We supply cable management for data halls and want our own overhead raceway for optical patch cords.
The first item needed is the straight section: an open-top trough that runs between racks and joins end to end with others.

1. Volume is 20,000 lengths a year, at a factory cost of about 15 euros each.
2. Each length is 1,829 mm (6 ft), within 3 mm. Installers saw the last one of a run to fit, and a cut end should need only deburring. The colour is yellow.
3. It holds at least 2,500 cords of 2 mm diameter at 40 per cent fill. Cords are laid in from above, and nothing inside may snag or pinch them.
4. It passes between hanger rods: at most 310 mm wide and 125 mm high overall. One person lifts it from a ladder, so at most 7 kg.
5. It carries 60 kg of cords per metre on brackets up to 900 mm apart. The floor may sag 5 mm at most, even after years.
6. A rim survives a 100 N sideways push by hand, also at an end not yet joined.
7. Our brackets have two round M8 holes, 170 mm apart across the run, for DIN 603 M8 carriage bolts with hand nuts below. Bracket positions along the run differ at every site.
8. Couplers and cord exits, still to be designed, clamp to the sides at any point along the length. They use our stock M8 T-bolt: plain shank, head 16 x 16 x 5 mm.
9. An optional snap-on cover needs at least 2.5 mm of catch on each side.
10. Once emptied of cords, a section can be replaced without tools.
11. Service is indoors at 0 to 50 °C. The raceway must pass UL 2024, and any plastic must be UL 94 V-0.

We have sheet-metal, moulding, machining, extrusion, welding and coating shops, and outside suppliers for castings, toolmaking, fasteners and raw materials.

---

## What the cords and the brackets demand

A 2 mm cord takes 3.14 mm², so 2,500 cords at 40 per cent fill need 2,500 × 3.14 / 0.4 = 19,600 mm² of cable space.

The load is 60 kg/m, or 0.59 N per mm of length, which is 60 × 9.81 × 1.829 = 1,077 N on a full length. With brackets at most 900 mm apart, a length rests on three: one near each end and one in the middle.

Two needs shape the section most. Bracket positions vary and lengths are sawn on site, so every fixing has to work anywhere along the length. The cable space also has to stay free of fixings, so they all sit outside it.

## One material for trough, slots and colour

A plain U of this size is about 420 mm of developed width, and slotted rails for the bolts add about 190 mm.

| Option | Sized for this job | Verdict |
|---|---|---|
| Folded steel, 1 mm, coated | 610 mm × 1 mm × 1.829 m × 7.85 = 8.8 kg | Over 7 kg; sawn ends are bare |
| Extruded aluminium, 1.5 mm, coated | 610 × 1.5 × 1.829 × 2.7 = 4.5 kg | Light enough, but at roughly three times PVC's price per kg the metal costs over twice as much, before coating |
| Moulded plastic | Tool 1.8 m long | Slots running the full length can't release without slides just as long |
| Extruded rigid PVC | 6.1 kg | Chosen: slots come with the section, and the colour goes right through |

PVC creeps, so I keep lasting stress under a quarter of its 40 MPa strength, about 10 MPa.

## A floor that doesn't tip the walls

As a beam from bracket to bracket the trough is easily strong enough. Its second moment of area is about 2.7 million mm⁴. At 60 kg/m the bending moment is 0.59 × 900² / 8 = 59,700 N·mm, which puts about 1.6 MPa in the rims and gives 0.6 mm of sag.

The floor is the harder problem. Between brackets it spans 240 mm from wall to wall. As it bends, it tips both walls inward and loosens a cover. I size it in bending alone, as a strip pinned at both walls, with a modulus of 3,000 MPa, at 60 kg/m:

| Floor | Sag across the width | Each rim moves inward | Effect on mass |
|---|---|---|---|
| Solid, 4 mm | 6.6 mm | 8.3 mm | Similar to the chosen floor |
| Solid, 8 mm | 0.8 mm | 1.0 mm | Adds about 2.2 kg, total 8.3 kg |
| Two 2 mm skins, 8 mm overall | 0.9 mm | 1.2 mm | Chosen |

With creep, the solid 4 mm floor goes far beyond the sag limit, even if the walls' hold on its edges halves the first figure. The solid 8 mm floor breaks the mass limit. Two skins are seven times as stiff as the 4 mm plate, (8³ − 4³) / 4³ = 7, for little more plastic.

Webs 1.5 mm thick divide the floor into ten cells: six in the middle, one over each foot and one in each corner. A web stands on every foot rib, so the upper skin's load goes straight down into the foot.

## Width, depth and corners

The brackets' 170 mm pitch sets the feet, which measure 205 mm over their outer ribs. Beyond them the outer corners, of 14 mm radius, need about 13.5 mm a side. The floor therefore can't be much narrower than it is, at 240 mm between the walls.

The cable space is 89.5 mm deep and opens to 246 mm at the rims, as the walls lean outward by 2°. That gives about 21,700 mm². The inside corners have a 10 mm radius, so a cord finds no crease to jam in.

The walls are 4 mm thick. A plain 3 mm wall would see (4/3)² = 1.8 times the bending stress from a push on the rim.

## Feet that hold a carriage bolt over a round hole

Holes through the floor would put bolt heads among the cords and fix the bracket positions. Instead, two slotted feet run the whole length.

A carriage bolt's square neck normally sits in a square hole, but these brackets have round ones, so the slot has to hold the neck:

- **Mouth:** 9.3 mm, within 0.3. It passes the largest neck (8.58 mm) and stops the smallest (7.42 mm, 10.5 over its corners) from turning.
- **Seat:** the neck is up to 5.6 mm long. Through a plain 3 mm lip it would stick out 2.6 mm and jam on the round hole before the nut clamps. The lips therefore turn up to a seat 6 mm high. The neck ends 0.4 mm inside the foot, or 0.2 mm with the lip at its low limit.
- **Pocket:** 29 mm wide and 6.5 mm deep above the seats, for a head of at most 20.65 × 4.88 mm.

## Side slots and rims

Each wall carries one slotted rail outside, centred 85 mm above the brackets. Its 18 mm pocket lets the 16 mm square head slide but not turn. The 9 mm mouth guides the shank.

The head lies on 3 mm of flat on each lip, 2 × 3 × 16 = 96 mm² in all. A hand nut at 1 N·m pulls about 1 / (0.2 × 0.008) = 625 N, so the head presses on the lips at 6.5 MPa.

The rim is a rounded bead, 11 mm wide and 5 mm high, flush inside for the cords and 7 mm proud outside as the cover's catch. At full load each rim moves in about 1.2 mm at first. If creep used up the whole 5 mm of sag, that would grow to 1.2 × 5 / 1.5 = 4 mm, which leaves 3 mm of catch. A round 7 mm bead, only 3 mm proud, would let the cover go. About 8 mm is free between the bead and the rail for the cover's hook. Beads and rails also stiffen the walls' upper edges.

## What extrusion asks of the section

| Piece | Material | Process |
|---|---|---|
| Channel, 1 off | Rigid PVC, high-impact V-0 compound, yellow throughout | Extruded, then sawn square |

About 120 tonnes a year pays for a dedicated die. Extrusion needs one constant section with no notches or cross holes, and cells open at both ends. The section is symmetrical, so it doesn't bow sideways as it cools. Walls of 4 mm and ribs of 3 mm cool from both faces. The skins cool from one face only, so they are 2 mm.

## From saw to ceiling

The product contains no bought parts. The factory extrudes, saws, deburrs, gauges the slots and packs. On site:

1. Level the brackets, with one near each joint.
2. Cut the length if needed and deburr it.
3. Slide the bolts into the slots from an open end.
4. Lower the channel onto the brackets and into the coupler.
5. Tighten the hand nuts, fit the exits, lay in the cords and snap on any cover.

From 0 to 50 °C each length grows by about 1,829 × 65 × 10⁻⁶ × 50 = 5.9 mm. The couplers therefore have to leave a gap, and to cover it, as a 2 mm cord could drop in.

## Check against the brief

| Need | Verdict |
|---|---|
| Cost of 15 euros | Not costed. PVC, one piece, no coating and no factory assembly serve it, but 15 / 6.1 = 2.46 euros per kg has to cover compound, extrusion, sawing and die: to be worked out from quotes |
| 1,829 mm ± 3, yellow, cut on site | Met: sawn to 1,829 mm, coloured throughout |
| 2,500 cords, nothing to snag | Met: 21,700 × 0.4 / 3.14 = about 2,760; smooth inside from end to end. The couplers must cover the gaps at the joints |
| 310 × 125 mm | Met: 278 mm over the side rails, 110 mm high |
| 7 kg | Met: 2,372 mm² × 1,829 mm × 1.4 g/cm³ = 6.1 kg as drawn, which leaves 0.9 kg for the thicker skin described below and for any deeper floor or thicker walls |
| 60 kg/m, sag of 5 mm | To be tested: 0.6 + 0.9 = 1.5 mm at first, about 4 mm if creep multiplies it by 2.5, and more at 50 °C. Shear in the hollow floor, which the 0.9 mm leaves out, and creep at 50 °C must be worked out before release; if the total passes 5 mm, the floor must get deeper |
| 100 N on a rim | To be tested: estimated 17 MPa at an unjoined end, against 24 allowed briefly at room temperature. If the compound's strength at 50 °C allows less than 17, the walls must get thicker |
| Brackets | Met: slots 170 mm apart, open along the whole length |
| T-bolts | Met: full-length slot on each side |
| Cover catch of 2.5 mm | Met empty, with 7 mm. Not shown at full load after years: 7 − 4 = 3 mm holds only if the floor keeps to its 5 mm of sag, which depends on the sum and test above |
| Replacement without tools | Met at the brackets: hand nuts off, then it lifts straight up. The couplers, still to be designed, must come off by hand too |
| 0 to 50 °C, UL 2024, V-0 | Missed towards 50 °C under lasting full load, by the floor's lower skin beside the feet; the rest is to be tested |

Weak spots, of which I accept only the second and third:

- The floor's lower skin beside the foot on the middle bracket is estimated at 9 MPa at 60 kg/m, close to the 10 MPa limit, which holds at room temperature and falls towards 50 °C. Once the PVC's strength drops below 4 × 9 = 36 MPa, as it does on the way to 50 °C, the skin is over its limit. It must get thicker beside the feet before release, which the model doesn't have yet. How thick is still to be worked out from the compound's strength at 50 °C, and the skin cools from one face only: a die trial must show that the floor stays flat, and a lasting load test at 50 °C that it holds.
- An unjoined end would hardly stand a 150 N push.
- The nominal weight is 6.1 kg, about 0.5 kg over the 5.6 kg I aimed at. The thicker skin will add to it, and 7 kg stays the limit.

design.py (build123d, millimetres) builds the pieces and their assembly, and ends with product, the parts list, where each made piece names the folder of its shop programs. Its other words: bodies: what moves as one, the first standing still; order: each copy with the way it comes from, and how far; stands: false if it is held, hung or bolted down; mounted: what a wall, door or bench holds; carries: the load of its use; yearly: how many are made in a year; spec: the ratings, loads, sizes and flows of such a product; tools: tool points with their payload.

FILE: design.py
"""Straight fibre routing channel, 240 wide: one length of extruded PVC profile."""
from math import cos, radians, sin, tan

from build123d import *


# Trough
LENGTH = 1829
HEIGHT = 110            # from the feet to the top of the rims
FLOOR_WIDTH = 240       # between the walls, at the floor
LEAN = 2                # each wall leans outward, degrees
WALL = 4
CORNER_R = 10           # inside, between floor and wall
BEAD_R = 2.5            # rim bead: flush inside, a hook for a snap-on cover outside
BEAD_WIDTH = 11         # leaves the cover 3 of catch when load and creep have moved the rim in by 4

# Twin-skin floor: stiff across its width, so that the cords' weight doesn't tip the rims inward
FLOOR = 8               # over both skins
SKIN = 2
WEB = 1.5               # between the cells
MIDDLE_CELLS = 6        # between the feet; one more lies over each foot and in each corner
CELLS_WIDTH = 236       # over all cells, which end in the corners
CELL_R = 1

# Slotted rails; a mouth may stray 0.3 either way, a lip's height 0.2
RAIL_HEIGHT = 12.5
RIB = 3                 # ribs and lips
SIDE_RAIL_Z = 85
SIDE_MOUTH = 9          # guides the plain shank of the M8 T-bolt that comes with the maker's couplers
SIDE_POCKET = 18        # keys that bolt's head, 16 x 16 x 5
FOOT_PITCH = 170
FOOT_MOUTH = 9.3        # keys the square neck of a bracket's M8 carriage bolt, DIN 603, 7.42 to 8.58
FOOT_POCKET = 29        # takes that bolt's round head, 20.65 x 4.88 at most
SEAT_HEIGHT = 6         # the foot's lips turn up under that head, higher than the neck is long (5.6)
SEAT_SPAN = 18          # across both upturned lips
RAIL_R = 2              # outside of the ribs, and under the beads
POCKET_R = 1            # corners of the pockets
LIP_R = 0.5             # edges of the lips, small so that a bolt's head has a wide seat

FLOOR_Z = RAIL_HEIGHT + FLOOR
OUTER_R = CORNER_R + WALL
BEAD_Z = HEIGHT - BEAD_R * (1 - sin(radians(LEAN)))  # where the bead meets the wall's inner face
ON_BASE = (Align.CENTER, Align.MIN)

# Ratings
RATED_KG_PER_M = 60     # cords spread over the floor, with brackets 900 apart at most


def on_wall(z):
    """A place on the inner face of the far wall at height z: x points outward, y up the wall."""
    return Location((FLOOR_WIDTH / 2 + (z - FLOOR_Z) * tan(radians(LEAN)), z), -LEAN)


def half_trough(depth, bottom, radius):
    """Half of a filled U that stands at the height bottom, and whose side lies depth deep in the wall."""
    corner, top = (on_wall(z).position + Vector(depth / cos(radians(LEAN)), 0) for z in (bottom, BEAD_Z))
    with BuildSketch() as trough:
        Polygon((0, bottom), corner, top, (0, BEAD_Z), align=None)
        fillet(trough.vertices().sort_by_distance(corner)[0], radius)
    return trough.sketch


def floor_cells():
    """The cells in half of the floor. A web stands on each rib of the foot."""
    inner_rib, outer_rib = ((FOOT_PITCH + side * (FOOT_POCKET + RIB)) / 2 for side in (-1, 1))
    with BuildSketch() as cells:
        add(half_trough(WALL - SKIN, RAIL_HEIGHT + SKIN, OUTER_R - SKIN))
        add(half_trough(SKIN, FLOOR_Z - SKIN, CORNER_R + SKIN), mode=Mode.SUBTRACT)
        Rectangle(CELLS_WIDTH, HEIGHT, align=ON_BASE, mode=Mode.INTERSECT)
        with Locations(*GridLocations(2 * inner_rib / MIDDLE_CELLS, 0, MIDDLE_CELLS + 1, 1), (outer_rib, 0)):
            Rectangle(WEB, HEIGHT, align=ON_BASE, mode=Mode.SUBTRACT)
        fillet(cells.edges().filter_by(Axis.Y).vertices(), CELL_R)
    return cells.sketch


def slotted_rail(pocket, mouth, upturned=False):
    """Section of two ribs whose lips turn toward each other, on a strip of the wall below y = 0."""
    width = pocket + 2 * RIB
    with BuildSketch() as rail:
        Rectangle(width, RAIL_HEIGHT, align=ON_BASE)
        Rectangle(width + 2 * RIB, WALL, align=(Align.CENTER, Align.MAX))
        fillet([v for v in rail.vertices() if abs(v.X) < width / 2 + LIP_R], RAIL_R)
        RectangleRounded(pocket, RAIL_HEIGHT - RIB, POCKET_R, align=ON_BASE, mode=Mode.SUBTRACT)
        if upturned:
            with Locations((0, RAIL_HEIGHT - SEAT_HEIGHT)):
                RectangleRounded(SEAT_SPAN, SEAT_HEIGHT, LIP_R, align=ON_BASE)
            fillet(rail.vertices().sort_by_distance((0, RAIL_HEIGHT - RIB))[:2], POCKET_R)
        Rectangle(mouth, RAIL_HEIGHT, align=ON_BASE, mode=Mode.SUBTRACT)
        fillet([v for v in rail.vertices() if abs(v.X) < mouth / 2 + LIP_R and v.Y > RIB], LIP_R)
    return rail.sketch


def make_channel():
    side_rail = slotted_rail(SIDE_POCKET, SIDE_MOUTH)
    foot_rail = slotted_rail(FOOT_POCKET, FOOT_MOUTH, upturned=True)
    rim = on_wall(BEAD_Z)
    with BuildPart() as channel:
        with BuildSketch(Plane.YZ) as section:
            # Half of the floor, and one wall
            add(half_trough(WALL, RAIL_HEIGHT, OUTER_R))
            add(half_trough(0, FLOOR_Z, CORNER_R), mode=Mode.SUBTRACT)
            # Rim bead, blended into the outside of the wall
            with Locations(rim * Pos(BEAD_WIDTH / 2, 0)):
                SlotOverall(BEAD_WIDTH, 2 * BEAD_R)
            fillet(section.vertices().sort_by_distance((rim * Pos(WALL, -BEAD_R)).position)[0], RAIL_R)
            # Rail for couplers and cable exits
            with Locations(on_wall(SIDE_RAIL_Z) * Location((WALL, 0), -90)):
                add(side_rail)
            # Rail that stands on the brackets
            with Locations(Location((FOOT_PITCH / 2, RAIL_HEIGHT), 180)):
                add(foot_rail)
            add(floor_cells(), mode=Mode.SUBTRACT)
            mirror(about=Plane.YZ)
        extrude(amount=LENGTH / 2, both=True)
    return channel.part


if __name__ == "__main__":
    channel = make_channel()
    assembly = Compound(children=[
        Location((0, 0, 0)) * channel,  # Channel-1
    ])

product = {
    "name": "Straight fibre routing channel",
    "yearly": 20000,
    "pieces": {"Channel": {"folder": "channel", "material": "PVC", "finish": "#e6aa23 plastic"}},
    "bodies": {"channel": ["Channel-1"]},
    "order": [{"put": ["Channel-1"]}],
    "stands": False,
    "mounted": ["Channel-1"],
    "carries": [{"on": ["Channel-1"], "newtons": round(RATED_KG_PER_M * 9.81 * LENGTH / 1000)}],
    "spec": {
        "size": [LENGTH, 278, HEIGHT],
        "grams": 6100,
        # The ends, side rails and rims mate with the maker's own couplers and cover, to no public standard.
        "mates": [["Channel-1", f"bracket slots {FOOT_PITCH} apart for DIN 603 M8 carriage bolts"]],
        # It is no live swap: the cords are lifted out and tied up beside the run first. It then lifts out,
        # once the couplers and the brackets' thumb nuts, all sold separately, are taken off by hand.
        "swap": {"pull": [0, 0, 1], "grip": "Channel-1", "tools": False},
    },
}
